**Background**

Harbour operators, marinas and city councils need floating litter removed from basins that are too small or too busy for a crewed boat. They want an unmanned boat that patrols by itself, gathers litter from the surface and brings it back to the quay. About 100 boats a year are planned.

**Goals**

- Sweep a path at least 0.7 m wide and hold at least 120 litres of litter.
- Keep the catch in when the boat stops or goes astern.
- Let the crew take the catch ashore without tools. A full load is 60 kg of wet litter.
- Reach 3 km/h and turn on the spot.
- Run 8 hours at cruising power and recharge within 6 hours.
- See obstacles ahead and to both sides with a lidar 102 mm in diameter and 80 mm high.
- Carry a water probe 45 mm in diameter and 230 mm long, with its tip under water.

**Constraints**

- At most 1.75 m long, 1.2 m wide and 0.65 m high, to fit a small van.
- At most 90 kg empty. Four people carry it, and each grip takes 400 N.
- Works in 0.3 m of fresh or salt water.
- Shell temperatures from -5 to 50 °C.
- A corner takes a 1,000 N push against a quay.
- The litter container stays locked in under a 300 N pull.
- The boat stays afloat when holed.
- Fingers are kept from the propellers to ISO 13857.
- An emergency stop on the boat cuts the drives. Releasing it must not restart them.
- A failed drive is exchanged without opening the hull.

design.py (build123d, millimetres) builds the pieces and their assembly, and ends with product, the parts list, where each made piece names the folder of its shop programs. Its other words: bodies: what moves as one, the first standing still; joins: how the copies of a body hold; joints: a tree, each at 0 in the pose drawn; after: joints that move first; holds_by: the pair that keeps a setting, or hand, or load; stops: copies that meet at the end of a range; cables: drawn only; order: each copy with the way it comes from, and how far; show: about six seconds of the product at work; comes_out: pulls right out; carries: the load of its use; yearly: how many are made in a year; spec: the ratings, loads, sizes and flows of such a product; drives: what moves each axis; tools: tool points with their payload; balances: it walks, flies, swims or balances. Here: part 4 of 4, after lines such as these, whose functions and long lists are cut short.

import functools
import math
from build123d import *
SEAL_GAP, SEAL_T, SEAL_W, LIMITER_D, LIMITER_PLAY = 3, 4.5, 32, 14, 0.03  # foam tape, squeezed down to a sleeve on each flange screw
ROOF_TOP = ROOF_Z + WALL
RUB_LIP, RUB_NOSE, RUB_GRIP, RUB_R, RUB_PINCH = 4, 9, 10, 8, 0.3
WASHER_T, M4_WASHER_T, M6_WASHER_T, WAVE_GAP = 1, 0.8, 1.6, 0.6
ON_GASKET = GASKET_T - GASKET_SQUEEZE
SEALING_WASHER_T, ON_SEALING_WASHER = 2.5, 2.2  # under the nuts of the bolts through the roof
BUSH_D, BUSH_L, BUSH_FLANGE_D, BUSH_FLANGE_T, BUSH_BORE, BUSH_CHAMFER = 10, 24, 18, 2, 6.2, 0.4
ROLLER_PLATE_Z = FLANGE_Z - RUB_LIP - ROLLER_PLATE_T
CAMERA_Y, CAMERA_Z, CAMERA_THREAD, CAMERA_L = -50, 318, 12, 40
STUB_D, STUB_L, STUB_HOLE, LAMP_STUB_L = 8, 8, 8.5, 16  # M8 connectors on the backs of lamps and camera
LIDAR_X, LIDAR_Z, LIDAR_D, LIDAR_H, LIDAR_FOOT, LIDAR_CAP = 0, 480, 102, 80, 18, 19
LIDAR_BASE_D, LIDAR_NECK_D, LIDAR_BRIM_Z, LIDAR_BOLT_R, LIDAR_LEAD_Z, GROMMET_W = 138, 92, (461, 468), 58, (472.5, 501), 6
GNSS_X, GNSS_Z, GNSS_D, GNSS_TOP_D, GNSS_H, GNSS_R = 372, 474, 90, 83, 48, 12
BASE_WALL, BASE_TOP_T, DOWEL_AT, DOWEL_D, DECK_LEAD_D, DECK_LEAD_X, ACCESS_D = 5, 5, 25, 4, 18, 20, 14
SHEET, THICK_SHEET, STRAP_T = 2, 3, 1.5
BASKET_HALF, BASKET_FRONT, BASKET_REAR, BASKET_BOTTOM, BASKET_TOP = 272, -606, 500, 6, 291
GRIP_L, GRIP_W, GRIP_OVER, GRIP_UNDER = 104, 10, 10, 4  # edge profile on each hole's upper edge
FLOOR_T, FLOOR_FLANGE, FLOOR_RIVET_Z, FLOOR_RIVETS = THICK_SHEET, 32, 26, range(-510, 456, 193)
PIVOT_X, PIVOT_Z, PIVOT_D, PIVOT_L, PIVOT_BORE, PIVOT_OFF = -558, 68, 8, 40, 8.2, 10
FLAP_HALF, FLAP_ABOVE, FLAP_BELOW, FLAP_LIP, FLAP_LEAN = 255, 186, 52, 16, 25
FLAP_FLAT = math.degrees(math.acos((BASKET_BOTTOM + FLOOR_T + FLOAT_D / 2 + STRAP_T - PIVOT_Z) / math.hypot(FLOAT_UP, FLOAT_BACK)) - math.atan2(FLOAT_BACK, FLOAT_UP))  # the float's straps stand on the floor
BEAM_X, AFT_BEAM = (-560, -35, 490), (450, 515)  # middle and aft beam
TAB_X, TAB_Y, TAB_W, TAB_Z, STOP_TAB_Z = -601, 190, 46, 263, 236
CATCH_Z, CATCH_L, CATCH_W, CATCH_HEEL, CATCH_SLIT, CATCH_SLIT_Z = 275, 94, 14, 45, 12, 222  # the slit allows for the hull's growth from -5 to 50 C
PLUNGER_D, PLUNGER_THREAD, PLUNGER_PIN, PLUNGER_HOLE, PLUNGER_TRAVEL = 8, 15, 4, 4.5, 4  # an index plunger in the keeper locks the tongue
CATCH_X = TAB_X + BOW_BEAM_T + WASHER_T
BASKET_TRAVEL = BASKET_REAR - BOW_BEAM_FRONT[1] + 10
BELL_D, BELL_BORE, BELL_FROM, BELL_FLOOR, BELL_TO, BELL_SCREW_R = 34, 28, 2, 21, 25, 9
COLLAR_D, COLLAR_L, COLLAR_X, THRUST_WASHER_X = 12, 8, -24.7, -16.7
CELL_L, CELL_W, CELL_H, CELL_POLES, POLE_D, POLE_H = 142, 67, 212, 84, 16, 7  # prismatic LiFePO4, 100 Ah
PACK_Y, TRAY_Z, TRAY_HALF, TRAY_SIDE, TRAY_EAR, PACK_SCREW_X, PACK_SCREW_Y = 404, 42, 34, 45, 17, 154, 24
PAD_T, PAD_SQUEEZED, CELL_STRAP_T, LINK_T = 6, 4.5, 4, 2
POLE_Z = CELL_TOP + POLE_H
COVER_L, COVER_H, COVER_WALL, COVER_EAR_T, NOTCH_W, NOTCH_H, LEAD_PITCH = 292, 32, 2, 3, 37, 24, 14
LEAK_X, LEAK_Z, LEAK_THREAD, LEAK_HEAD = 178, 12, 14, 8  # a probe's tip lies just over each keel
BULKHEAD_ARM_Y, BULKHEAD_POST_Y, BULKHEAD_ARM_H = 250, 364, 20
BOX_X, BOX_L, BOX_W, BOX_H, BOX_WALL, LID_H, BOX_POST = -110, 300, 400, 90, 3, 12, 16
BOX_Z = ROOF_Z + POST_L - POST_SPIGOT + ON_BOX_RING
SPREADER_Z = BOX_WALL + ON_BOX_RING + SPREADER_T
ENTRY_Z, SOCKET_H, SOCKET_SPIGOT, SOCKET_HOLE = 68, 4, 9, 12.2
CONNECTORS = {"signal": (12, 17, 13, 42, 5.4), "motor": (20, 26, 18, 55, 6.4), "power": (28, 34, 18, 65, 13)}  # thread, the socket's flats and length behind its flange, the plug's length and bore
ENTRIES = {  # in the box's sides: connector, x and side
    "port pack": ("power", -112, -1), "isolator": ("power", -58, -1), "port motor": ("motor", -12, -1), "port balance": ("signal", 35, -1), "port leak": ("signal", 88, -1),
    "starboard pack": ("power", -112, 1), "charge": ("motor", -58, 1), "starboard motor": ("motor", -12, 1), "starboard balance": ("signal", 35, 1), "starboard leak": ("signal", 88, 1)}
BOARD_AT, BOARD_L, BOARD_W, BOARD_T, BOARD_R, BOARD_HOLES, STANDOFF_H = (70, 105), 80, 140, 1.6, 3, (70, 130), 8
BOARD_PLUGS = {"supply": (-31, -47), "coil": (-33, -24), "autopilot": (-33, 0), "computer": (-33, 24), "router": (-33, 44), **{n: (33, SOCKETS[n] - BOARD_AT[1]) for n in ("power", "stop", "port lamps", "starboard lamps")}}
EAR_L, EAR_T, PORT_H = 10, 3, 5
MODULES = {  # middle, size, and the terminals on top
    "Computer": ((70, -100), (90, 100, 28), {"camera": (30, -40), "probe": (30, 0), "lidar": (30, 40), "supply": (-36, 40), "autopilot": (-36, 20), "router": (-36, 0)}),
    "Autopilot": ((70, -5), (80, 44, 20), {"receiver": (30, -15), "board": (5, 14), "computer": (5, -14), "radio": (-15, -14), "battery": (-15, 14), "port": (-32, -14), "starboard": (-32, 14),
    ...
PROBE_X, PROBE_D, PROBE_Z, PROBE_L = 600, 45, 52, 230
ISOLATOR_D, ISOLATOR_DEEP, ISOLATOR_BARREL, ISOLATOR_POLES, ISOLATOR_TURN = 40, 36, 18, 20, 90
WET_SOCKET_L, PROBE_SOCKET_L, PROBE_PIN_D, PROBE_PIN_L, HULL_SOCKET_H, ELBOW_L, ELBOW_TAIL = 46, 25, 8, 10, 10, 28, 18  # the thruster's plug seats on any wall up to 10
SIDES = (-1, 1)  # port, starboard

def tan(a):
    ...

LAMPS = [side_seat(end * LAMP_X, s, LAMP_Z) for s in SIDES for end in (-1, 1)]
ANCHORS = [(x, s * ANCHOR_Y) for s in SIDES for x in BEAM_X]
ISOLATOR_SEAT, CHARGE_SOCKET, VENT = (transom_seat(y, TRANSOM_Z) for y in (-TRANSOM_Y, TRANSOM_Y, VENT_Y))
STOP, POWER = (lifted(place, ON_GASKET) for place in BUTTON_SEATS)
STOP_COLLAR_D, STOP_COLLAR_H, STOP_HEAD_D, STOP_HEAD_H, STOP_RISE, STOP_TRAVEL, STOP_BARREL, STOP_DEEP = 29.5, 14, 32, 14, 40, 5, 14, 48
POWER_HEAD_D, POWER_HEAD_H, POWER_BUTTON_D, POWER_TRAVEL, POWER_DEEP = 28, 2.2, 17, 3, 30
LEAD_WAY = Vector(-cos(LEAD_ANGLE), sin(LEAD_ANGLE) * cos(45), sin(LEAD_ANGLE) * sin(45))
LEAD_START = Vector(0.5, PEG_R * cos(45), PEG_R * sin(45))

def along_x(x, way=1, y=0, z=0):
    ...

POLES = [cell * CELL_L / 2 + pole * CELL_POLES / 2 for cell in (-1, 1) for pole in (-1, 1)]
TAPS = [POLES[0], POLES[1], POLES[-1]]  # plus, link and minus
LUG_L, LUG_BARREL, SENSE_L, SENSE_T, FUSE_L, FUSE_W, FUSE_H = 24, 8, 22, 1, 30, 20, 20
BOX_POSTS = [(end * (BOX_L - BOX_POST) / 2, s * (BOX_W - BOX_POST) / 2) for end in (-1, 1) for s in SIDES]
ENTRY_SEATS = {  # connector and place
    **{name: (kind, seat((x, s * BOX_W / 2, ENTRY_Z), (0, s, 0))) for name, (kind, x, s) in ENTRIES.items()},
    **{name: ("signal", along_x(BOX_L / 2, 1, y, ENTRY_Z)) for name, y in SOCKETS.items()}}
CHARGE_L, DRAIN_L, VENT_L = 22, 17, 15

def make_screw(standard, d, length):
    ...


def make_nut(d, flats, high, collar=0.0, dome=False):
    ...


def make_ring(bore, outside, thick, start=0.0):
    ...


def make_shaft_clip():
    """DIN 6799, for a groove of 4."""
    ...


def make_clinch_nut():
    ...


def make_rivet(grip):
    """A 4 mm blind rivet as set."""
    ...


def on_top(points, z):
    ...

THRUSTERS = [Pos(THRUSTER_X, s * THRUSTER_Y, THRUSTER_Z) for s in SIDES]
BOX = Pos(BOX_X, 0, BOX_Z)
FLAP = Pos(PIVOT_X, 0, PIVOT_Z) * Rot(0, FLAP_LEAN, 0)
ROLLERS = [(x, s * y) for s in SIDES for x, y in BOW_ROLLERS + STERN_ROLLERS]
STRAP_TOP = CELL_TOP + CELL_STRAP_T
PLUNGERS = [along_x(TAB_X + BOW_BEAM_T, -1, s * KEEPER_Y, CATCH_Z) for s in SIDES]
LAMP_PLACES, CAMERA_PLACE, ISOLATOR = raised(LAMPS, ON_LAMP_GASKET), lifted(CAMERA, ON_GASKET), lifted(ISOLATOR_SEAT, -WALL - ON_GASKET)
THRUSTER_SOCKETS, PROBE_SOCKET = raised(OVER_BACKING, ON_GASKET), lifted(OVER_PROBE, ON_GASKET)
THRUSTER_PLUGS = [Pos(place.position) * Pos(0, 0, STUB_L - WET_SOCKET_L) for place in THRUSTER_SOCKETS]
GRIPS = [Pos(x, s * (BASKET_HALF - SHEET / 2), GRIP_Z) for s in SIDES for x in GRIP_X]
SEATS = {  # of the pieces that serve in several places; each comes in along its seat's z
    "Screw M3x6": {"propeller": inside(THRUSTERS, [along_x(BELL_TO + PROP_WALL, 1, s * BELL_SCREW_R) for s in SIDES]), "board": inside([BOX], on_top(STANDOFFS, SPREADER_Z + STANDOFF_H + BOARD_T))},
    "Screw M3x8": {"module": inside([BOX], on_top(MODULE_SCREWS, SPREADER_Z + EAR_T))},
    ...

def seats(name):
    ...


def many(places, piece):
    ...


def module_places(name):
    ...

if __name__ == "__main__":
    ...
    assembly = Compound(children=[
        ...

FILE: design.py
        *many(seats("Nose screw"), make_screw("TAPPING", 2.9, 13)),  # Nose screw
        *many(seats("Lamp screw"), make_screw("TAPPING", 2.9, 19)),  # Lamp screw
        *many(seats("Tapping screw 4.2x16"), make_screw("TAPPING", 4.2, 16)),  # Tapping screw 4.2x16
        *many(seats("Tapping screw 4.2x22"), make_screw("TAPPING", 4.2, 22)),  # Tapping screw 4.2x22
        *many(seats("Washer M4"), make_ring(4.3, 9, M4_WASHER_T)),  # Washer M4
        *many(seats("Washer M5"), make_ring(5.3, 10, WASHER_T)),  # Washer M5
        *many(seats("Washer M6"), make_ring(6.4, 12, M6_WASHER_T)),  # Washer M6
        *many(seats("Large washer"), make_ring(5.3, 15, WASHER_T)),  # Large washer
        *many(seats("Sealing washer"), make_ring(4.6, 16, SEALING_WASHER_T)),  # Sealing washer
        *many(seats("Spring washer"), make_ring(6.4, 12, 0.5)),  # Spring washer
        *many(seats("Shaft clip"), make_shaft_clip()),  # Shaft clip
        *many(seats("Limiter"), make_ring(5.3, LIMITER_D, SEAL_GAP - 2 * LIMITER_PLAY)),  # Limiter
        *many(seats("Nylon washer"), make_ring(5.3, 10, WASHER_T)),  # Nylon washer
        *many(seats("Wave washer"), make_ring(5.3, 10, 0.5)),  # Wave washer
        *many(seats("Lock nut M4"), make_nut(4, 7, 3.2, 1.8)),  # Lock nut M4
        *many(seats("Lock nut M5"), make_nut(5, 8, 4.7, 1.5)),  # Lock nut M5
        *many(seats("Lock nut M6"), make_nut(6, 10, 5.2, 1.8)),  # Lock nut M6
        *many(seats("Dome nut"), make_nut(5, 8, 4, 6, True)),  # Dome nut
        *many(seats("Clinch nut"), make_clinch_nut()),  # Clinch nut
        *many(seats("Plunger nut"), make_nut(PLUNGER_D, 13, 4)),  # Plunger nut
        *many(seats("Power nut"), make_nut(*CONNECTORS["power"][:2], 6)),  # Power nut
        *many(seats("Nut M12"), make_nut(12, 18, 6)),  # Nut M12
        *many(seats("Nut M16"), make_nut(16, 24, 8)),  # Nut M16
        *many(seats("Nut M20"), make_nut(20, 30, 10)),  # Nut M20
        *many(seats("Floor rivet"), make_rivet(SHEET + FLOOR_T)),  # Floor rivet
        *many(seats("Basket rivet"), make_rivet(2 * SHEET)),  # Basket rivet
        *many(seats("Strap rivet"), make_rivet(SHEET + STRAP_T)),  # Strap rivet
    ])


def triple(v):
    return [round(c, 3) for c in Vector(v)]


def lead(d, colour, *corners, sheath=0):
    """A cable along straight runs, each corner rounded to a little over three diameters; a core bends as its sheath does."""
    points = [Vector(p) for p in corners]
    ways = [(b - a).normalized() for a, b in zip(points, points[1:])]
    through = [(points[0], ways[0])]
    for corner, before, after in zip(points[1:], ways, ways[1:]):
        back = BEND_DIAMETERS * (sheath or d) * tan(before.get_angle(after) / 2)
        through += [(corner - before * back, before), (corner + after * back, after)] if back > 0.5 else [(corner, after)]
    through.append((points[-1], ways[-1]))
    return {"d": d, "finish": f"{colour} rubber", "through": [["hull", triple(p), triple(way)] for p, way in through]}


def spot(place, x=0, y=0, z=0):
    return (place * Pos(x, y, z)).position


def axis_of(place):
    return spot(place, z=1) - place.position


def level(point, z):
    return Vector(point.X, point.Y, z)


def terminal(module, name, copy=0):
    if module == "Power board":
        return spot(BOX * Pos(*BOARD_AT), *BOARD_PLUGS[name], SPREADER_Z + STANDOFF_H + BOARD_T)
    _, size, ports = MODULES[module]
    return spot(module_places(module)[copy], *ports[name], size[2] + PORT_H - 4)


def jumper(d, colour, a, b, high):
    """Inside the box: up from one terminal, across, and down to the other."""
    return lead(d, colour, a, level(a, BOX_Z + high), level(b, BOX_Z + high), b)


def on_axis(name, out, aside=0):
    """A point of a box socket's axis, so far out from the wall."""
    return spot(BOX * ENTRY_SEATS[name][1], z=out) + (Vector(aside, 0) if name in ENTRIES else Vector(0, aside))


def socket_back(name, further=0, aside=0):
    return on_axis(name, -CONNECTORS[ENTRY_SEATS[name][0]][2] - further, aside)


def inner_lead(d, colour, name, end, aside=0):
    """Inside the box: from the back of a socket to a terminal."""
    start, turn, over = socket_back(name, 0, aside), socket_back(name, BEND_DIAMETERS * d + 1, aside), level(end, WAY_Z)
    in_line = (over - start).cross(turn - start).length < 1
    return lead(d, colour, start, *([] if in_line else [turn]), over, end)


def plugged(name, out, aside=0):
    """From a box socket's contacts out through its plug."""
    return [on_axis(name, SOCKET_H + SOCKET_SPIGOT, aside), on_axis(name, out, aside)]


BEND_DIAMETERS, RUN_Z, WAY_Z, OVER_ARM_Z = 3.15, ROOF_TOP + 3.2, BOX_Z + ENTRY_Z, ROOF_TOP + BULKHEAD_ARM_H + 4
MOTOR_RUN_Y, TRANSOM_RUN_Y, LAMP_RUN_Y, CAMERA_RUN_Y, PAIR, PINS = 282, 325, 428, -225, 3.1, 7
TAP_D, TAP_PITCH, TAP_Z = 1.7, 1.8, POLE_Z + 18
BMS, NAMES, BEAMS, ENDS = "Battery management unit", ("port", "starboard"), ("Bow beam", "Middle beam", "Aft beam"), (("Bow", -1), ("Stern", 1))


def pack_leads(side, s):
    """Plus and minus side by side to one plug, the three taps' cores to another, and the leak probe's lead."""
    y, z, lug_z = s * PACK_Y, POLE_Z + FUSE_H / 2, POLE_Z + LUG_BARREL / 2
    out = lambda aside: abs(y + aside) - BOX_W / 2
    plus, minus = plugged(f"{side} pack", out(0), -s * PAIR), plugged(f"{side} pack", out(LEAD_PITCH), s * PAIR)
    leak, over, front = plugged(f"{side} leak", out(0)), STRAP_TOP + COVER_H + 16, -PACK_SCREW_X - 35

    def tap(x, aside):
        way, lane, turn = plugged(f"{side} balance", out(aside - LEAD_PITCH), aside), y + aside - LEAD_PITCH, y - SENSE_L - 4 * TAP_D
        return lead(TAP_D, "white", *way, level(way[-1], over), (front, lane, over), (front, lane, TAP_Z), (x, lane, TAP_Z), (x, turn, TAP_Z), (x, turn, lug_z + LINK_T), (x, y - SENSE_L + 10, lug_z + LINK_T))

    return [
        lead(6, "red", *plus, level(plus[-1], z), (POLES[0] - FUSE_L + 10, y, z)),
        lead(6, "black", *minus, level(minus[-1], z), (POLES[2] + 15, y + LEAD_PITCH, z), (POLES[3] - LUG_L - 14, y, lug_z), (POLES[3] - LUG_L + 10, y, lug_z)),
        *(tap(x, k * TAP_PITCH) for k, x in zip((-1, 0, 1), TAPS)),
        lead(4, "grey", *leak, (LEAK_X, y, over), (LEAK_X, y, STRAP_TOP + LEAK_HEAD))]


def motor_leads(k, side, s):
    """From the box to the socket in the stern, and from its plug under the hull to the stator."""
    top, tail, motor = spot(THRUSTER_SOCKETS[k], z=HULL_SOCKET_H), spot(THRUSTER_PLUGS[k], ELBOW_TAIL - 8, 0, 8 - ELBOW_L), THRUSTERS[k].position + LEAD_START
    run = [(x, s * MOTOR_RUN_Y, z) for x, z in ((0, OVER_ARM_Z), (PACK_SCREW_X + 30, OVER_ARM_Z), (PACK_SCREW_X + 90, RUN_Z), (BEAM_X[2] + 30, RUN_Z))]
    return [lead(6, "blue", *plugged(f"{side} motor", MOTOR_RUN_Y - BOX_W / 2), *run, level(top, RUN_Z + 4), top),
            lead(6, "blue", tail, motor + LEAD_WAY * ((tail.Y - motor.Y) / LEAD_WAY.Y), motor)]


def transom_lead(colour, name, end, pole=0):
    way = plugged(name, TRANSOM_RUN_Y - BOX_W / 2 - pole * PAIR, pole * PAIR)
    y, z = way[-1].Y, OVER_ARM_Z + 6
    return lead(6, colour, *way, (-40, y, z), (420, y, z), (550, end.Y, z), end - axis_of(ISOLATOR) * 50, end)


def lamp_lead(k):
    lamp, s, end = LAMP_PLACES[k], SIDES[k // 2], (-1, 1)[k % 2]
    way, inward, z = plugged(f"{NAMES[k // 2]} lamps", 60 + 6 * k, -end * 1.3), spot(lamp, z=-52), RUN_Z + 3 * k
    run = [(x, s * LAMP_RUN_Y, z) for x in (way[-1].X, inward.X - end * 70)]
    return lead(2.5, "black", *way, level(way[-1], z), *run, inward - Vector(end * 25, 0), inward, spot(lamp, z=-LAMP_STUB_L))


def slack(name, reach, aside=0):
    """A deck lead runs aft along the roof before it rises, so that the deck lifts far enough to reach its plug."""
    way = plugged(name, 90, aside)
    return [*way, level(way[-1] + Vector(60, 0), RUN_Z), Vector(reach, way[-1].Y, RUN_Z)]


def stop_lead(end):
    return lead(2.2, "yellow", *slack("stop", 620 - 10 * end, end * 1.3), spot(STOP, 0, end * 14, -STOP_DEEP - 28), spot(STOP, 0, end * 14, 3 - STOP_DEEP))


def box_wiring():
    board = lambda name: terminal("Power board", name)
    return [
        lead(6, "red", *(socket_back(name, further, aside) for name, further, aside in (("port pack", 0, PINS), ("port pack", 20, PINS), ("isolator", 20, -PINS), ("isolator", 0, -PINS)))),
        lead(6, "red", socket_back("isolator", 0, PINS), socket_back("isolator", 32, PINS), level(terminal("Main fuse", "in"), WAY_Z), terminal("Main fuse", "in")),
        lead(6, "red", socket_back("starboard pack", 0, -PINS), socket_back("port pack", 0, -PINS)),  # joins the packs in series, beside the supply's own way
        inner_lead(6, "black", "starboard pack", terminal(BMS, "cells"), PINS), inner_lead(6, "orange", "charge", terminal(BMS, "charge")),
        *(inner_lead(6, "blue", f"{side} motor", terminal("Speed controller", "motor", k)) for k, side in enumerate(NAMES)),
        *(inner_lead(4, "white", f"{side} balance", terminal(BMS, f"{side} balance")) for side in NAMES),
        *(inner_lead(d, "grey", name, terminal("Autopilot", name)) for d, name in ((4, "port leak"), (4, "starboard leak"), (4.5, "receiver"))),
        *(inner_lead(4.5, "black", name, terminal("Computer", name)) for name in ("camera", "probe", "lidar")),
        *(inner_lead(3.5, "grey", name, board(name)) for name in ("power", "stop", "port lamps", "starboard lamps")),
        jumper(6, "red", terminal("Main fuse", "out"), terminal("Contactor", "in"), 76),
        jumper(3.5, "red", terminal("Main fuse", "charge"), terminal(BMS, "plus"), 86),
        jumper(6, "red", terminal("Contactor", "out"), terminal("Drive fuses", "in"), 84),
        jumper(4.5, "red", terminal("Drive fuses", "port"), terminal("Speed controller", "plus", 0), 56),
        jumper(4.5, "red", terminal("Drive fuses", "starboard"), terminal("Speed controller", "plus", 1), 92),
        jumper(4.5, "black", terminal("Speed controller", "minus", 0), terminal(BMS, "port"), 85),
        jumper(4.5, "black", terminal("Speed controller", "minus", 1), terminal(BMS, "starboard"), 60),
        jumper(3, "red", terminal("Main fuse", "logic"), board("supply") + Vector(0, -2.5), 73),
        jumper(3, "black", terminal(BMS, "logic"), board("supply") + Vector(0, 2.5), 53),
        jumper(3.5, "grey", board("coil"), terminal("Contactor", "coil"), 78),
        jumper(3, "grey", board("autopilot"), terminal("Autopilot", "board"), 51),
        jumper(3.5, "grey", board("computer"), terminal("Computer", "supply"), 83),
        jumper(3, "grey", board("router"), terminal("Router", "supply"), 59),
        jumper(3, "grey", terminal("Computer", "autopilot"), terminal("Autopilot", "computer"), 55),
        jumper(4, "green", terminal("Computer", "router"), terminal("Router", "computer"), 61),
        jumper(3, "green", terminal(BMS, "data"), terminal("Autopilot", "battery"), 64),
        jumper(2.5, "grey", terminal("Radio receiver", "autopilot"), terminal("Autopilot", "radio"), 45),
        jumper(2.5, "white", terminal("Autopilot", "port"), terminal("Speed controller", "signal", 0), 51),
        jumper(2.5, "white", terminal("Autopilot", "starboard"), terminal("Speed controller", "signal", 1), 68)]


def harness():
    lidar, receiver, camera = slack("lidar", 330), slack("receiver", 540), plugged("camera", 75)
    lidar_x, loop_x, over_box = LIDAR_X + DECK_LEAD_X, LIDAR_X + LIDAR_D / 2 + 24, BOX_Z + BOX_H + LID_H + 10
    poles = sorted((spot(ISOLATOR, 0, pole * ISOLATOR_POLES / 2, 8 - ISOLATOR_DEEP) for pole in (-1, 1)), key=lambda p: p.Y)
    return [
        *box_wiring(),
        *(cable for k, (side, s) in enumerate(zip(NAMES, SIDES)) for cable in pack_leads(side, s) + motor_leads(k, side, s)),
        *(transom_lead("red", "isolator", end, pole) for pole, end in zip((-1, 1), poles)),
        transom_lead("orange", "charge", spot(CHARGE_SOCKET, z=ON_GASKET - CHARGE_L)),
        lead(4.5, "black", *lidar, (lidar[-1].X, 0, over_box), (lidar_x, 0, over_box), (lidar_x, 0, LIDAR_LEAD_Z[0]), (loop_x, 0, LIDAR_LEAD_Z[0]), (loop_x, 0, LIDAR_LEAD_Z[1]), (LIDAR_X + LIDAR_D / 2 - 0.5, 0, LIDAR_LEAD_Z[1])),
        lead(4.5, "black", *receiver, level(receiver[-1], 360), (GNSS_X + DECK_LEAD_X, 0, 360), (GNSS_X + DECK_LEAD_X, 0, GNSS_Z)),
        lead(5, "black", *plugged("probe", 400), (PROBE_X, 0, 360), spot(PROBE_SOCKET, z=HULL_SOCKET_H)),
        lead(4.5, "black", *camera, (camera[-1].X, CAMERA_RUN_Y, WAY_Z), (BOX_X + BOX_L / 2, CAMERA_RUN_Y, RUN_Z), (-330, CAMERA_RUN_Y, RUN_Z), spot(CAMERA_PLACE, z=-CAMERA_L - 70), spot(CAMERA_PLACE, z=-CAMERA_L - STUB_L)),
        lead(4, "grey", *slack("power", 700), (700, 200, RUN_Z + 12), spot(POWER, z=-POWER_DEEP - 35), spot(POWER, z=-POWER_DEEP)),
        stop_lead(-1), stop_lead(1), *(lamp_lead(k) for k in range(len(LAMPS)))]


# ================================================================ product
def made(name, material, finish, **more):
    return {name: {"folder": name.lower().replace(" ", "_"), "material": material, "finish": finish, **more}}


def bought(what, material, finish, grams, *threads, **more):
    return {"bought": what, "material": material, "finish": finish, "grams": grams, **({"threads": list(threads)} if threads else {}), **more}


def thread(male, d, pitch, start, end):
    ends = [triple(p if isinstance(p, tuple) else (0, 0, p)) for p in (start, end)]
    return {"male": male, "d": d, "pitch": pitch, "from": ends[0], "to": ends[1]}


def connector(socket, plug, kind, rating, pitch, socket_grams, plug_grams):
    """A panel socket and its plug; each use has its own key."""
    d, _, behind_flange, *_ = CONNECTORS[kind]
    return {socket: bought(f"circular connector {rating}, keyed panel socket with O-ring", "brass", "nickel", socket_grams, thread(True, d, pitch, 0, -behind_flange), thread(True, d, pitch, SOCKET_H, SOCKET_H + SOCKET_SPIGOT)),
            plug: bought(f"circular connector {rating}, keyed cable plug", "TPU", "black plastic", plug_grams, thread(False, d, pitch, 0, STUB_L))}


def numbered(name, count):
    return [f"{name}-{k + 1}" for k in range(count)]


def placed(name, use, side=None):
    """(copy, seat) of a piece in one use; a side takes the port or the starboard half."""
    pairs = list(zip(numbered(name, len(seats(name))), [(u, place) for u, places in SEATS[name].items() for place in places]))
    pairs = [(copy, place) for copy, (u, place) in pairs if u == use]
    return pairs if side is None else pairs[side * len(pairs) // 2:(side + 1) * len(pairs) // 2]


def copies(name, use, side=None):
    return [copy for copy, _ in placed(name, use, side)]


def both(joint, value):
    return {f"{side} {joint}": value for side in NAMES}


def put(what, way=(0, 0, 1), travel=400):
    return {"put": what if isinstance(what, list) else [what], "from": triple(way), "travel": travel}


def fit(name, use, side=None, travel=60, lift=0):
    """Steps that bring the copies in along their seats, together where these are parallel; with a lift, down into the hull or box first."""
    ways = {}
    for copy, place in placed(name, use, side):
        ways.setdefault(tuple(triple(axis_of(place))), []).append(copy)
    return [{"put": names, "path": [triple(Vector(way) * travel), [0, 0, lift]]} if lift and way[2] < 0.9 else put(names, way, lift or travel) for way, names in ways.items()]


def at_corners(pairs, drop):
    """Steps that bring copies in from outside each corner, and up under the flange."""
    ways = {}
    for copy, place in pairs:
        ways.setdefault((math.copysign(200, place.position.X), math.copysign(200, place.position.Y)), []).append(copy)
    return [{"put": names, "path": [[0, 0, -drop], [*way, 0]]} for way, names in ways.items()]


def thruster_steps(k, side):
    n, fore, aft, down = k + 1, (-1, 0, 0), (1, 0, 0), (0, 0, -1)
    rotor = [put(f"Magnet bell-{n}"), put(f"Shaft-{n}", fore, 80), put(f"Shaft clip-{n}", travel=30), *fit("Washer M6", "ahead", k)]
    motor = [put(f"Motor base-{n}"), put(f"Bearing tube-{n}", fore, 60), *fit("Flange bush", "motor", k), put(f"Stator-{n}", aft, 60), {"group": f"{side} rotor", "steps": rotor}, put(f"@{side} rotor", aft, 80),
             *fit("Washer M6", "astern", k), put(f"Collar-{n}", fore, 40), *fit("Set screw", "collar", k), put(f"{side.capitalize()} propeller-1", aft, 60), *fit("Screw M3x6", "propeller", k),
             put(f"Nose cone-{n}", fore, 60), *fit("Nose screw", "nose", k)]
    thruster = [put(f"Nozzle-{n}"), *fit("Pad insert", "pad", k), {"group": f"{side} motor", "steps": motor}, put(f"@{side} motor", fore, 100), *fit("Arm screw", "arm", k),
                put(f"Thruster plate-{n}", travel=150), *fit("Pad screw", "pad", k)]
    grid = [put(f"Guard grid-{n}"), *fit("Clinch nut", "grid", k, 20, 150)]
    guard = [put(f"Guard-{n}"), *fit("Clinch nut", "guard", k, 20, 150), {"group": f"{side} grid", "steps": grid}, put(f"@{side} grid", aft, 100), *fit("Floor rivet", "grid", k)]
    return [{"group": f"{side} thruster", "steps": thruster}, put(f"@{side} thruster", down, 200), *fit("Washer M5", "plate", k, 150), *fit("Screw M5x20", "plate", k, 150), put(f"Thruster plug-{n}", down, 150),
            {"group": f"{side} guard", "steps": guard}, put(f"@{side} guard", down, 200), *fit("Screw M4x8", "guard", k, 30), *fit("Screw M4x12", "grid", k, 30)]


def beam_standoffs(k):
    return copies("Rail standoff", "beam")[k::len(BEAMS)]


def beam_steps(k, name):
    return [{"group": name.lower(), "steps": [put(f"{name}-1"), put(beam_standoffs(k), travel=60)]}, put(f"@{name.lower()}", (0, 0, -1))]


def strap_steps(k, side):
    strap = [put(f"Cell strap-{k + 1}"), put(f"Leak probe-{k + 1}"), *fit("Nut M12", "strap", k, 300)]
    return [{"group": f"{side} strap", "steps": strap}, put(f"@{side} strap")]


def plunger_steps(k, side):
    plunger = [put([f"Plunger body-{k + 1}", f"Plunger-{k + 1}"]), put(f"Plunger nut-{k + 1}", (1, 0, 0), 30)]
    return [{"group": f"{side} plunger", "steps": plunger}, put(f"@{side} plunger", (-1, 0, 0), 200)]


def order():
    down, fore, aft = (0, 0, -1), (-1, 0, 0), (1, 0, 0)
    box = [put("Electronics box-1"), *fit("Post seal", "box"), put(numbered("Heat post", 4), down), *fit("Roof seal", "post"), *fit("Post seal", "floor", lift=150), put("Heat spreader-1"), *fit("Spreader screw", "post", lift=150),
           put([f"{name}-1" for name in MODULES] + ["Speed controller-2"]), *fit("Screw M3x8", "module", lift=150), *fit("Standoff", "board", lift=150), put("Power board-1"), *fit("Screw M3x6", "board", lift=150),
           *(step for socket, nut in (("Power socket", "Power nut"), ("Motor socket", "Nut M20"), ("Socket", "Nut M12")) for step in fit(socket, "box") + fit(nut, "box", None, 16, 80)),
           put("Box lid-1"), *fit("Screw M4x20", "lid")]
    deck = [put("Deck-1"), put("Flange seal-1", down), *fit("Limiter", "flange"), put(["Lidar base-1", "Receiver base-1"]), put("Grommet-1"),
            *fit("Screw M4x16", "base", travel=160), *fit("Washer M4", "base", travel=160), *fit("Lock nut M4", "base", travel=160),
            put(["Lidar housing-1", "Lidar window-1"]), put("Satellite receiver-1"), *fit("Washer M6", "sensor", travel=160), *fit("Screw M6x16", "sensor", travel=160),
            *fit("Gasket M22", "deck", travel=150), put(["Stop body-1", "Stop head-1"], axis_of(STOP), 150), put("Stop nut-1", -axis_of(STOP), 150), put("Stop contacts-1", -axis_of(STOP), 150),
            put(["Power button body-1", "Power button-1"], axis_of(POWER), 150), put("Power button nut-1", -axis_of(POWER), 150)]
    flap = [put("Flap-1"), put("Float-1", axis_of(FLAP * along_x(0)), 100), put(numbered("Float strap", 3), axis_of(FLAP * along_x(0)), 100), *fit("Strap rivet", "strap"),
            put(numbered("Pivot block", 2), axis_of(FLAP * along_x(0, -1)), 100), *fit("Tapping screw 4.2x16", "block")]
    basket = [put("Basket floor-1"), put("Basket rear-1", aft), put("Port side-1", (0, -1, 0)), put("Starboard side-1", (0, 1, 0)), *fit("Floor rivet", "floor"), *fit("Basket rivet", "corner"),
              *({"put": numbered("Basket grip", 4)[2 * k:2 * k + 2], "path": [[0, 0, -GRIP_OVER - 1], [0, s * 200, 0]]} for k, s in enumerate(SIDES)),
              *(put(numbered("Grip cover", 4)[2 * k:2 * k + 2], (0, s, 0)) for k, s in enumerate(SIDES)), *fit("Basket rivet", "grip"),
              put("Bow grille-1", (0, -1, 0)), put("Bow grille-2", (0, 1, 0)), *fit("Basket rivet", "grille"), *fit("Nylon screw", "side"), *fit("Nylon nut", "side"),
              {"group": "flap", "steps": flap}, put("@flap", axis_of(FLAP)), put(copies("Washer M6", "flap")), *fit("Pivot screw", "flap"), *fit("Lock nut M6", "flap")]
    return [
        put("Hull-1"), put(numbered("Bulkhead", 4)),
        *(step for name in ("Gasket M12", "Gasket M16", "Gasket M20", "Lamp gasket", "Drain plug", "Vent", "Charge socket", "Camera") for step in fit(name, "hull", travel=130)),
        *(step for name in ("Nut M12", "Nut M16", "Nut M20", "Gasket M22") for step in fit(name, "hull", None, 20, 400)),
        {"put": ["Isolator body-1"], "path": [triple(axis_of(ISOLATOR) * -30), [0, 0, 200]]}, *(put(f"Isolator {name}-1", axis_of(ISOLATOR), 130) for name in ("nut", "key")),
        put(numbered("Backing gasket", 2)), put(numbered("Backing plate", 2)), *fit("Gasket M16", "backing", travel=300), put([*numbered("Thruster socket", 2), "Probe socket-1"]),
        *fit("Nut M16", "stern", travel=150), *fit("Nut M12", "roof", travel=350), put(numbered("Bow foam", 2) + numbered("Stern foam", 2)),
        *(put([f"Lamp housing-{k + 1}", f"Lamp lens-{k + 1}"], axis_of(lamp), 120) for k, lamp in enumerate(LAMPS)), *fit("Lamp screw", "lamp", travel=120), *fit("Small plug", "hull", None, 12, 200),
        put(numbered("Anchor gasket", len(ANCHORS))), put(numbered("Beam anchor", len(ANCHORS))), *(step for k, name in enumerate(BEAMS) for step in beam_steps(k, name)),
        *fit("Large washer", "beam", travel=350), *fit("Screw M5x20", "beam", travel=350), put(["Port rail-1", "Starboard rail-1"], down), *fit("Large washer", "rail", travel=350), *fit("Screw M5x12", "rail", travel=350),
        put("Probe holder-1", down), *fit("Large washer", "holder", travel=350), *fit("Screw M5x25", "holder", travel=350),
        *fit("Sealing washer", "roof"), *fit("Lock nut M5", "roof"), put("Probe-1", down), *fit("Screw M4x20", "clamp"), *fit("Lock nut M4", "clamp"),
        *thruster_steps(0, "port"), *thruster_steps(1, "starboard"),
        put(numbered("Cell tray", 2)), put(numbered("Cell pad", 2)), put(["Cell-1", "Cell-3"]), put(["Cell-2", "Cell-4"]), *strap_steps(0, "port"), *strap_steps(1, "starboard"),
        put(numbered("Cell link", 2) + numbered("Cable lug", 2) + numbered("Pack fuse", 2)), put(numbered("Sense fuse", 2) + numbered("Pole tap", 4)),
        *(step for name in ("Washer M6", "Spring washer", "Screw M6x12") for step in fit(name, "pole", travel=150)), put(numbered("Pack cover", 2)), *fit("Tapping screw 4.2x22", "pack", travel=150),
        {"group": "box", "steps": box}, put("@box"), *fit("Screw M5x12", "post", travel=350), *(step for name in ("Plug", "Motor plug", "Power plug") for step in fit(name, "box", None, 20, 80)),
        {"group": "deck", "steps": deck}, put("@deck"),
        *fit("Flange screw", "flange"), {"put": ["Rub rail-1"], "in_place": "wound"},  # pushed on bit by bit round the boat
        *at_corners([(f"{side.capitalize()} {name.lower()} chock-1", Pos(end, s)) for name, end in ENDS for side, s in zip(NAMES, SIDES)], RUB_LIP + 1),
        *at_corners([(f"{name} roller plate-{k + 1}", Pos(end, s)) for name, end in ENDS for k, s in enumerate(SIDES)], 3),
        *at_corners(placed("Screw M5x30", "corner"), 50), *fit("Large washer", "deck"), *fit("Dome nut", "deck"),
        put(numbered("Handle", 4)), *fit("Screw M5x35", "handle"), *fit("Large washer", "handle"), *fit("Washer M5", "handle"), *fit("Lock nut M5", "handle"),
        *at_corners(zip(numbered("Roller", 8), on_top(ROLLERS, 0)), 30), put(numbered("Roller bush", 8), down), *fit("Roller screw", "roller"),
        {"group": "basket", "steps": basket}, put("@basket", fore, BASKET_TRAVEL + 200),
        *fit("Nylon washer", "catch", travel=30), *({"put": [f"Catch-{k + 1}"], "path": [[0, -s * 20, 0], [0, 0, -100], [-200, 0, 0]]} for k, s in enumerate(SIDES)),
        *fit("Screw M5x16", "catch", travel=200), *({"put": copies(name, "catch"), "path": [[20, 0, 0], [0, 0, -50], [-200, 0, 0]]} for name in ("Wave washer", "Lock nut M5")),
        *plunger_steps(0, "port"), *plunger_steps(1, "starboard")]


ALLOY, STAINLESS, ANODISED = "aluminium 5052-H32", "stainless steel 316", "aluminium"
LAMP, LIDAR = "LED side lamp 92 x 17 with M8 connector, 12 V 1.5 W, IP67", "lidar, 16 channels, 102 x 80, 12 V 8 W, IP67"
STOP_UNIT, POWER_UNIT = "emergency stop button 22 mm, 32 mm head, twist release, 1 NC, IP67", "latching push button 22 mm, stainless, 24 V 10 A, IP67"
BOX_UNIT = "polycarbonate enclosure 400 x 300 x 102 with gasket and clear lid, IP67"
ISOLATOR_UNIT, PLUNGER_UNIT = "battery isolator 22 mm with key, 100 A, IP67", "index plunger M8x1, pin 4, sprung, with rest position, stainless"
BEDDED = {
    "Deck-1": ["Lidar base-1", "Receiver base-1"], "Lidar base-1": ["Lidar housing-1", "Grommet-1"], "Receiver base-1": ["Satellite receiver-1"]}
CATCH_TURN, PROPELLER_SPEED, LITTER_KG = 180, 19800, 60  # 3300 rpm; a full basket of wet litter, lifted

product = {
    "name": "Litter-collecting water drone",
    "yearly": 100,
    "pieces": {
        **made("Hull", "HDPE", "#f1efe8 plastic"), **made("Deck", "ASA", "#f1efe8 plastic"), **made("Bulkhead", "HDPE", "#f1efe8 plastic"),
        **made("Bow foam", "foam", "white plastic"), **made("Stern foam", "foam", "white plastic"), **made("Backing gasket", "rubber EPDM", "black rubber"), **made("Anchor gasket", "rubber EPDM", "black rubber"), **made("Grip cover", "rubber EPDM", "black rubber"),
        **made("Heat post", "aluminium 6061-T6", ANODISED), **made("Bearing tube", STAINLESS, "stainless steel"),
        **made("Bow roller plate", STAINLESS, "stainless steel"), **made("Stern roller plate", STAINLESS, "stainless steel"), **made("Roller bush", STAINLESS, "stainless steel"),
        **made("Roller", "acetal (POM)", "black plastic"), **made("Pivot block", "acetal (POM)", "black plastic"), **made("Port rail", "HDPE", "black plastic"), **made("Starboard rail", "HDPE", "black plastic"),
        **made("Lidar base", "PA12", "#f0500f paint"), **made("Receiver base", "PA12", "#f0500f paint"),
        **{k: v for name in ("Bow beam", "Middle beam", "Aft beam", "Catch", "Port side", "Starboard side", "Basket floor", "Basket rear", "Bow grille", "Flap", "Float strap",
                             "Thruster plate", "Guard", "Guard grid", "Backing plate", "Beam anchor", "Cell tray", "Heat spreader") for k, v in made(name, ALLOY, ANODISED).items()},
        **{k: v for name in ("Nozzle", "Motor base", "Nose cone", "Port propeller", "Starboard propeller", "Probe holder", "Pack cover") for k, v in made(name, "PA12", "black plastic").items()},
        **{k: v for side in NAMES for name, _ in ENDS for k, v in made(f"{side.capitalize()} {name.lower()} chock", "PA12", "#f1efe8 plastic").items()},
        **made("Shaft", STAINLESS, "stainless steel"), **made("Float", "foam", "black plastic"), **made("Cell pad", "foam", "black plastic"), **made("Cell strap", "ASA", "#f1efe8 plastic"),
        **made("Cell link", "copper", "copper"), **made("Power board", "FR4", "green plastic"),
        "Flange seal": bought("self-adhesive closed-cell EPDM foam tape 32 x 4.5, 4.9 m, punched at the screws", "foam", "black rubber", 100),
        "Rub rail": bought("rub rail, self-gripping edge profile with a steel carrier, for a flange of 13 to 16 mm, 5.1 m", "rubber EPDM", "#6f7780 rubber", 1500),
        "Basket grip": bought("self-gripping edge profile 10 x 14 with a steel carrier, for 2 mm sheet, 104 mm", "rubber EPDM", "black rubber", 16),
        "Handle": bought("strap carrying handle 210 with grip, steel core", "TPE on steel strip", "black plastic", 85),
        "Lamp housing": bought(LAMP, "PC", "black plastic", 20, thread(True, STUB_D, 1, STUB_L - LAMP_STUB_L, -LAMP_STUB_L)), "Lamp lens": bought(LAMP, "PC", "#e8ecf2 plastic", 10),
        "Lamp gasket": bought("closed-cell EPDM foam gasket 92 x 17 x 2 for the side lamp", "foam", "black rubber", 0.5),
        "Lidar housing": bought(LIDAR, "aluminium", "#8b8a86 paint", 760, thread(False, 6, 1, 0, 12)), "Lidar window": bought(LIDAR, "PC", "#0b4a66 plastic", 70),
        "Satellite receiver": bought("RTK satellite receiver with aerial and compass, 90 x 48, 5 V 1 W, IP67", "ASA", "white plastic", 210, thread(False, 6, 1, 0, 12)),
        "Stop body": bought(STOP_UNIT, "PA6", "#f2b01e plastic", 14, thread(True, 22, 1.5, -STOP_BARREL, -0.5)), "Stop head": bought(STOP_UNIT, "PA6", "#d8261c plastic", 9),
        "Stop nut": bought(STOP_UNIT, "PA6", "grey plastic", 4, thread(False, 22, 1.5, 0, 6)), "Stop contacts": bought(STOP_UNIT, "PA6", "grey plastic", 17),
        "Power button body": bought(POWER_UNIT, STAINLESS, "stainless steel", 30, thread(True, 22, 1, -16, -0.5)), "Power button": bought(POWER_UNIT, STAINLESS, "stainless steel", 6),
        "Power button nut": bought(POWER_UNIT, "brass", "nickel", 9, thread(False, 22, 1, 0, 6)),
        "Isolator body": bought(ISOLATOR_UNIT, "PA6", "black plastic", 75, thread(True, 22, 1.5, 0.5, ISOLATOR_BARREL)), "Isolator key": bought(ISOLATOR_UNIT, "PA6", "#d8261c plastic", 6),
        "Isolator nut": bought(ISOLATOR_UNIT, "PA6", "black plastic", 4, thread(False, 22, 1.5, 0, 6)),
        "Plunger body": bought(PLUNGER_UNIT, STAINLESS, "stainless steel", 7, thread(True, PLUNGER_D, 1, 0, PLUNGER_THREAD)), "Plunger": bought(PLUNGER_UNIT, STAINLESS, "black plastic", 7),
        "Stator": bought("brushless outrunner stator 27 x 16 with peg hole, potted, 12 V 30 A", "electrical steel, copper, epoxy", "#27402f plastic", 62),
        "Magnet bell": bought("brushless outrunner rotor 34 x 23 with coated magnets", "steel, NdFeB", "black paint", 58, *(thread(False, 3, 0.5, (BELL_TO, s * BELL_SCREW_R, 0), (BELL_FLOOR, s * BELL_SCREW_R, 0)) for s in SIDES)),
        "Flange bush": bought("flanged plain bush 6 x 8 x 6, flange 12, plastic", "bearing polymer", "#d9d2b0 plastic", 0.3),
        "Collar": bought("shaft collar DIN 705 A, 6 mm, stainless", STAINLESS, "stainless steel", 5, thread(False, 4, 0.7, (COLLAR_X + COLLAR_L / 2, 0, COLLAR_D / 2), (COLLAR_X + COLLAR_L / 2, 0, 3))),
        "Cell": bought("prismatic LiFePO4 cell 3.2 V 100 Ah, 142 x 67 x 219", "LiFePO4 in a PP case", "#2f6db5 plastic", 3400, *(thread(False, 6, 1, (s * CELL_POLES / 2, 0, CELL_H + POLE_H), (s * CELL_POLES / 2, 0, CELL_H + POLE_H - 12)) for s in SIDES)),
        "Cable lug": bought("tinned copper cable lug 10 mm2, M6", "copper", "tin", 6),
        "Pack fuse": bought("battery terminal fuse 70 A, 58 V, M6 foot, screw terminal for 10 mm2", "copper in a PA6 case", "#b02020 plastic", 35),
        "Sense fuse": bought("ring terminal M6 with a 2 A fuse and a thermistor", "copper in a PA6 sleeve", "white plastic", 5),
        "Pole tap": bought("ring terminal M6 with a 2 A fuse", "copper in a PA6 sleeve", "white plastic", 4),
        "Leak probe": bought("conductive leak probe M12, rod 250 long, 5 V", STAINLESS, "stainless steel", 50, thread(True, 12, 1, 0, -LEAK_THREAD)),
        "Electronics box": bought(BOX_UNIT, "PC", "light grey plastic", 1300, *(thread(False, 4, 0.7, (x, y, BOX_H), (x, y, BOX_H - 12)) for x, y in BOX_POSTS)),
        "Box lid": bought("clear lid with gasket for the enclosure 400 x 300", "PC", "clear", 500),
        "Computer": bought("fanless single-board computer in a case, 12 V 10 W", "aluminium", "black paint", 320),
        "Autopilot": bought("autopilot with inertial sensor, CAN, a stop input and two leak inputs, 5 V 2 W", "ABS", "#e8701a plastic", 70),
        "Radio receiver": bought("2.4 GHz control receiver with aerial, 5 V 0.3 W", "ABS", "black plastic", 15),
        "Router": bought("4G router with aerials, 12 V 4 W", "aluminium", "grey paint", 130),
        "Speed controller": bought("reversible sensorless brushless speed controller, 7 to 26 V, 35 A", "aluminium", "#2050b0 paint", 80),
        "Main fuse": bought("fuse holder with a 60 A fuse and branch fuses of 25 A and 7.5 A, 32 V", "PA6", "black plastic", 70),
        "Drive fuses": bought("two-way fuse block with two 30 A fuses, 32 V", "PA6", "black plastic", 55),
        "Contactor": bought("sealed DC contactor 100 A, coil 12 V 3 W", "PA6", "black plastic", 190),
        BMS: bought("battery management unit 4S LiFePO4, 100 A, with protection, balancing, thermistors, charge counter and CAN", "aluminium", "#b02020 paint", 290),
        "Probe": bought("multi-parameter water probe 45 x 230 with a keyed wet-mate connector, 12 V 0.5 W", "PVC", "dark grey plastic", 480),
        "Camera": bought("flush camera M12 with M8 connector, 130 degrees, 12 V 1 W, IP68", "aluminium", "black paint", 25, thread(True, CAMERA_THREAD, 1, 0, -CAMERA_L), thread(True, STUB_D, 1, -CAMERA_L, -CAMERA_L - STUB_L)),  # the bow's flat is narrower than its gasket, so its thread is taped too
        "Post seal": bought("closed-cell EPDM foam washer 23.5 x 40 x 4", "foam", "black rubber", 0.5), "Roof seal": bought("closed-cell EPDM foam washer 23.5 x 40 x 6", "foam", "black rubber", 0.7),
        "Sealing washer": bought("sealing washer for M5, 4.6 x 16 x 2.5, EPDM bonded to a stainless cap", "rubber EPDM", "black rubber", 1.6),
        "Grommet": bought("slit U-grommet for a 4.5 mm cable in a 6 mm slot", "rubber EPDM", "black rubber", 0.3),
        **{f"Gasket M{size}": bought(f"rubber washer {sizes} x 2", "rubber EPDM", "black rubber", grams) for size, sizes, grams in ((12, "12.2 x 16", 0.2), (16, "16.5 x 24", 0.6), (20, "20.5 x 28", 0.7), (22, "22.5 x 28", 0.5))},
        "Drain plug": bought("drain fitting M16 with captive plug", "PA6", "black plastic", 7, thread(True, 16, 1.5, 0, -DRAIN_L)),
        "Vent": bought("membrane vent M12, IP68", "PA6", "black plastic", 3, thread(True, 12, 1, 0, -VENT_L)),
        "Charge socket": bought("charge socket M20, 2 poles, 25 A, with sealing cap, IP68", "PA6", "black plastic", 25, thread(True, 20, 1.5, 0, -CHARGE_L)),
        "Thruster socket": bought("wet-mate bulkhead socket M16, keyed, 3 poles 30 A, with lead", STAINLESS, "stainless steel", 70, thread(True, 16, 1.5, 0, -WET_SOCKET_L)),
        "Thruster plug": bought("wet-mate elbow plug M16, keyed, 3 poles 30 A", "brass contacts in TPU", "black plastic", 20, thread(False, 16, 1.5, 0, -STUB_L)),
        "Probe socket": bought("wet-mate bulkhead socket M12, keyed, 4 poles, with lead", STAINLESS, "stainless steel", 35, thread(True, 12, 1, 0, -PROBE_SOCKET_L)),
        **connector("Socket", "Plug", "signal", "M12 A, 30 V 4 A", 1, 14, 16),
        **connector("Motor socket", "Motor plug", "motor", "M20, 3 poles 35 A", 1.5, 35, 40),
        **connector("Power socket", "Power plug", "power", "M28, 2 poles 70 A", 1.5, 70, 80),
        "Power nut": bought("lock nut M28 x 1.5 for the panel socket", "brass", "nickel", 19, thread(False, 28, 1.5, 0, 6)),
        "Small plug": bought("circular connector M8, keyed cable plug, 30 V 3 A", "TPU", "black plastic", 6, thread(False, STUB_D, 1, 0, STUB_L)),
        "Standoff": bought("brass board spacer M3 x 8, male and female", "brass", "brass", 1.8, thread(True, 3, 0.5, -0.75, -6), thread(False, 3, 0.5, STANDOFF_H, 2)),
        "Pivot screw": bought("shoulder screw 8 x 40, M6, ISO 7379, stainless", STAINLESS, "stainless steel", 23, thread(True, 6, 1, -PIVOT_L, -PIVOT_L - 11)),
        "Limiter": bought("spacer sleeve 5.3 x 14 x 3, stainless", STAINLESS, "stainless steel", 3.1),
        "Nylon screw": bought("nylon socket cap screw M6x20", "PA6", "white plastic", 1, thread(True, 6, 1, 0, -20)), "Nylon nut": bought("nylon hexagon nut M6", "PA6", "white plastic", 0.4, thread(False, 6, 1, 0, 5.2)),
        "Flange screw": bought("button head screw with flange ISO 7380-2 M5x20, stainless", STAINLESS, "stainless steel", 4.3, thread(True, 5, 0.8, 0, -20)),
        "Large washer": bought("large washer ISO7093 M5, 15 x 1, stainless", STAINLESS, "stainless steel", 1.2),
        "Floor rivet": bought("blind rivet 4 x 10, dome, aluminium, grip 5 to 6.5", "aluminium AlMg3.5", "aluminium", 0.8, set=True),
        "Basket rivet": bought("blind rivet 4 x 8, dome, aluminium, grip 3 to 5", "aluminium AlMg3.5", "aluminium", 0.7, set=True),
        "Strap rivet": bought("blind rivet 4 x 7, dome, aluminium, grip 2 to 4", "aluminium AlMg3.5", "aluminium", 0.6, set=True),
        **{name: {"bought": "ISO7380 " + name.split()[1], "finish": "stainless steel"} for name in SEATS if name.startswith("Screw M") and not name.startswith("Screw M6")},

        **{name: {"bought": size, "finish": "stainless steel"} for name, size in {
            "Screw M6x12": "ISO4762 M6x12", "Screw M6x16": "ISO4762 M6x16", "Shaft clip": "DIN6799 4", "Spring washer": "DIN137 M6", "Roller screw": "ISO4762 M6x30", "Pad screw": "ISO10642 M3x10", "Spreader screw": "ISO10642 M5x12", "Set screw": "ISO4026 M4x4", "Arm screw": "TAPPING 2.9x9.5", "Nose screw": "TAPPING 2.9x13",
            "Lamp screw": "TAPPING 2.9x19", "Tapping screw 4.2x16": "TAPPING 4.2x16", "Tapping screw 4.2x22": "TAPPING 4.2x22", "Washer M4": "ISO7089 M4", "Washer M5": "ISO7089 M5", "Washer M6": "ISO7089 M6",
            "Wave washer": "DIN137 M5", "Lock nut M4": "ISO10511 M4", "Lock nut M5": "ISO7040 M5", "Lock nut M6": "ISO7040 M6", "Dome nut": "DIN1587 M5", "Clinch nut": "CLINCH M4", "Rail standoff": "STANDOFF M5x30",
            "Plunger nut": "ISO4035 M8x1", "Nut M12": "ISO4035 M12x1", "Nut M16": "ISO4035 M16x1.5", "Nut M20": "ISO4035 M20x1.5"}.items()},
        "Pad insert": {"bought": "INSERT M3x6"}, "Nylon washer": {"bought": "NYLON M5"}},
    "bodies": {
        "hull": ["Hull-1"],
        **{f"{side} propeller": [f"{side.capitalize()} propeller-1", *(f"{name}-{k + 1}" for name in ("Magnet bell", "Shaft", "Collar", "Set screw", "Shaft clip")), *copies("Screw M3x6", "propeller", k), *copies("Washer M6", "astern", k), *copies("Washer M6", "ahead", k)] for k, side in enumerate(NAMES)},
        "basket": ["Basket floor-1", "Basket rear-1", "Port side-1", "Starboard side-1", *numbered("Bow grille", 2), *numbered("Basket grip", 4), *numbered("Grip cover", 4), *copies("Floor rivet", "floor"), *copies("Basket rivet", "corner"), *copies("Basket rivet", "grille"), *copies("Basket rivet", "grip"),
                   *copies("Nylon screw", "side"), *copies("Nylon nut", "side"), *copies("Pivot screw", "flap"), *copies("Washer M6", "flap"), *copies("Lock nut M6", "flap")],
        "flap": ["Flap-1", "Float-1", *numbered("Pivot block", 2), *numbered("Float strap", 3), *copies("Strap rivet", "strap"), *copies("Tapping screw 4.2x16", "block")],
        **{f"{side} catch": [f"Catch-{k + 1}"] for k, side in enumerate(NAMES)},
        **{f"{side} plunger": [f"Plunger-{k + 1}"] for k, side in enumerate(NAMES)},
        **{f"roller {k + 1}": [f"Roller-{k + 1}"] for k in range(len(ROLLERS))},
        "stop head": ["Stop head-1"], "power button": ["Power button-1"], "isolator key": ["Isolator key-1"]},
    # Screws in plastic shells are tightened to 1 N m. Those with no lock nut or spring washer take threadlocker, and stainless on aluminium an insulating paste; neither is listed
    "joins": [
        *([copy, "Hull-1", "weld"] for copy in numbered("Bulkhead", 4) + numbered("Bow foam", 2) + numbered("Stern foam", 2)),  # the polyethylene foam is wedged in, and tacked with hot air
        ["Flange seal-1", "Deck-1", "glue"], *([copy, f"{name}-1", "press"] for k, name in enumerate(BEAMS) for copy in beam_standoffs(k)),
        ["Rub rail-1", "Hull-1", "press"],  # its jaws grip both flanges, and it pulls off to free the deck
        *([f"Basket grip-{k + 1}", f"{NAMES[k // 2].capitalize()} side-1", "glue"] for k in range(len(GRIPS))),  # lifting pushes them further on
        *([copy, shell, "glue"] for shell, bedded in BEDDED.items() for copy in bedded),
        *([f"Lamp lens-{k + 1}", f"Lamp housing-{k + 1}", "glue"] for k in range(len(LAMPS))),  # potted
        ["Probe-1", "Probe holder-1", "clamp"], *([f"Cell pad-{k + 1}", f"Cell tray-{k + 1}", "glue"] for k in range(2)),
        *([f"Bearing tube-{k + 1}", f"{other}-{k + 1}", "glue"] for k in range(2) for other in ("Motor base", "Stator")), *([f"Shaft-{k + 1}", f"Magnet bell-{k + 1}", "press"] for k in range(2)),
        *([copy, f"{host}-{k + 1}", "press"] for k in range(2) for name, use, host in (("Flange bush", "motor", "Bearing tube"), ("Pad insert", "pad", "Nozzle"), ("Clinch nut", "guard", "Guard"), ("Clinch nut", "grid", "Guard grid")) for copy in copies(name, use, k))],  # the inserts are set hot
    "joints": [
        *({"name": f"{side} thruster", "type": "hinge", "on": "hull", "moves": f"{side} propeller", "at": triple(THRUSTERS[k].position), "axis": [1, 0, 0]} for k, side in enumerate(NAMES)),
        *({"name": f"{side} plunger", "type": "slide", "on": "hull", "moves": f"{side} plunger", "at": triple(PLUNGERS[k].position), "axis": [-1, 0, 0], "range": [0, PLUNGER_TRAVEL],
           "holds_by": [f"Plunger-{k + 1}", f"Plunger body-{k + 1}"]} for k, side in enumerate(NAMES)),
        *({"name": f"{side} catch", "type": "hinge", "on": "hull", "moves": f"{side} catch", "at": [CATCH_X, s * TAB_Y, CATCH_Z], "axis": [-s, 0, 0], "range": [0, CATCH_TURN],
           "after": {f"{side} plunger": PLUNGER_TRAVEL}, "holds_by": [f"Wave washer-{k + 1}", f"Catch-{k + 1}"]} for k, (side, s) in enumerate(zip(NAMES, SIDES))),
        {"name": "basket", "type": "slide", "on": "hull", "moves": "basket", "at": [0, 0, BASKET_TOP], "axis": [-1, 0, 0], "range": [0, BASKET_TRAVEL], "comes_out": True,
         "after": {**both("plunger", PLUNGER_TRAVEL), **both("catch", CATCH_TURN)}},
        {"name": "flap", "type": "hinge", "on": "basket", "moves": "flap", "at": [PIVOT_X, 0, PIVOT_Z], "axis": [0, 1, 0], "range": [-FLAP_LEAN, round(FLAP_FLAT - FLAP_LEAN, 2)], "holds_by": "posed"},
        *({"name": f"roller {k + 1}", "type": "hinge", "on": "hull", "moves": f"roller {k + 1}", "at": [x, y, ROLLER_PLATE_Z - BUSH_L / 2], "axis": [0, 0, 1]} for k, (x, y) in enumerate(ROLLERS)),
        {"name": "emergency stop", "type": "slide", "on": "hull", "moves": "stop head", "at": triple(spot(STOP, z=STOP_RISE)), "axis": triple(-axis_of(STOP)), "range": [0, STOP_TRAVEL], "holds_by": ["Stop head-1", "Stop body-1"]},
        {"name": "power", "type": "slide", "on": "hull", "moves": "power button", "at": triple(POWER.position), "axis": triple(-axis_of(POWER)), "range": [0, POWER_TRAVEL], "holds_by": ["Power button-1", "Power button body-1"]},
        {"name": "isolator", "type": "hinge", "on": "hull", "moves": "isolator key", "at": triple(ISOLATOR.position), "axis": triple(axis_of(ISOLATOR)), "range": [0, ISOLATOR_TURN], "holds_by": ["Isolator key-1", "Isolator body-1"]}],
    "stops": [
        {"joint": "basket", "at": 0, "between": ["Basket rear-1", "Aft beam-1"]},
        {"joint": "flap", "at": -FLAP_LEAN, "between": ["Flap-1", "Basket floor-1"]}, {"joint": "flap", "at": round(FLAP_FLAT - FLAP_LEAN, 2), "between": ["Float strap-2", "Basket floor-1"]},
        *({"joint": f"{side} catch", "at": at, "between": [f"Catch-{k + 1}", other]} for k, side in enumerate(NAMES) for at, other in ((0, f"{side.capitalize()} side-1"), (CATCH_TURN, "Bow beam-1")))],
    "drives": [{"joint": f"{side} thruster", "by": [f"Stator-{k + 1}", f"Magnet bell-{k + 1}"], "rated": 0.5, "peak": 0.8, "speed": PROPELLER_SPEED} for k, side in enumerate(NAMES)],
    "tools": [{"on": "Basket floor-1", "at": [0, 0, BASKET_BOTTOM + FLOOR_T], "payload_kg": LITTER_KG}],
    "balances": True,
    "carries": [{"on": ["Basket floor-1"], "newtons": 10 * LITTER_KG}],
    # Supply: two packs of two LiFePO4 cells, 12.8 V 100 Ah. Each pack has a 70 A fuse on its plus pole and a twin 10 mm2 lead to a 70 A plug; the box joins them in series.
    # Plus runs on through the key isolator in the transom to the 60 A main fuse, minus to the management unit. Every pair lies side by side, and the compass is up in the satellite receiver.
    # The unit is fed by, and senses at, 2 A fused taps on each pack's plus pole, link and minus pole: no load current runs in them, and they stay on with the key off.
    # The link's tap has a thermistor, whose two cores run with the tap's to the five-pole plug
    # The unit reports charge, current and temperature to the autopilot by CAN; a low charge, or a wet leak probe, sends the boat home.
    # Charging, 14.6 V 20 A: socket, 2 x 2.5 mm2, management unit, 25 A branch fuse, cells.
    # Drive rail, 12.8 V 56 A peak: main fuse, contactor, a 30 A fuse and 6 mm2 to each 35 A speed controller; each feeds its stator (17 A at full thrust, 28 A peak; sensorless: no encoder, no brake) by 3 x 1.5 mm2, with a plug at the box and one under the stern.
    # Logic rail, 12.8 V 2.8 A: 7.5 A branch fuse, power board with its 4 A fuse, power button on a 4 A plug. Behind it the board has a fuse, in a holder, for each lead:
    # computer 2.5 A (with lidar, camera and probe on their M12 leads), router 1 A, each side's lamps 0.5 A (3 W, by a MOSFET), stop button and contactor's coil 0.5 A.
    # 5 V 2 A from the board's converter: autopilot, with radio, satellite receiver and leak probes. The autopilot signals both speed controllers, and switches lamps and coil.
    # The emergency stop's NC contact lies in series with the coil: it cuts both drives and leaves the logic alive. It also clears a latch on the board, and drops the autopilot's stop input, which disarms it.
    # Twisting the head free only permits a restart: the latch holds the coil off until the operator arms the boat anew, and ARM rises again.
    "cables": harness(),  # tied to adhesive mounts on the roof, and twin leads to one plug share a sheath
    "order": order(),
    "show": [
        {"move": {"port thruster": -1080, "starboard thruster": 1080, "flap": 55}, "seconds": 1.5, "steady": True},
        {"move": {"port thruster": -1800, "starboard thruster": 360, "flap": 0}, "seconds": 1, "steady": True},
        {"move": {"port thruster": -1080, "starboard thruster": -360, "flap": -FLAP_LEAN}, "seconds": 1, "steady": True},
        {"move": both("plunger", PLUNGER_TRAVEL), "seconds": 0.2},
        {"move": both("catch", CATCH_TURN), "seconds": 0.6},
        {"move": {"basket": 800}, "seconds": 1.2},
        {"move": {"basket": 0}, "seconds": 1},
        {"move": {**both("catch", 0), "flap": 0}, "seconds": 0.6},
        {"move": both("plunger", 0), "seconds": 0.2}],
    "spec": {"size": [1570, 1090, 560], "grams": 72000, "volts": 12.8, "watts": 130, "run_hours": 8,
             "loads": [{"on": "Handle-1", "newtons": 400, "way": [0, 0, 1]}, {"on": "Roller-2", "newtons": 1000, "way": [0, 1, 0]}, {"joint": "basket", "newtons": 300}]}}  # lifted full; against a quay; a hand's pull
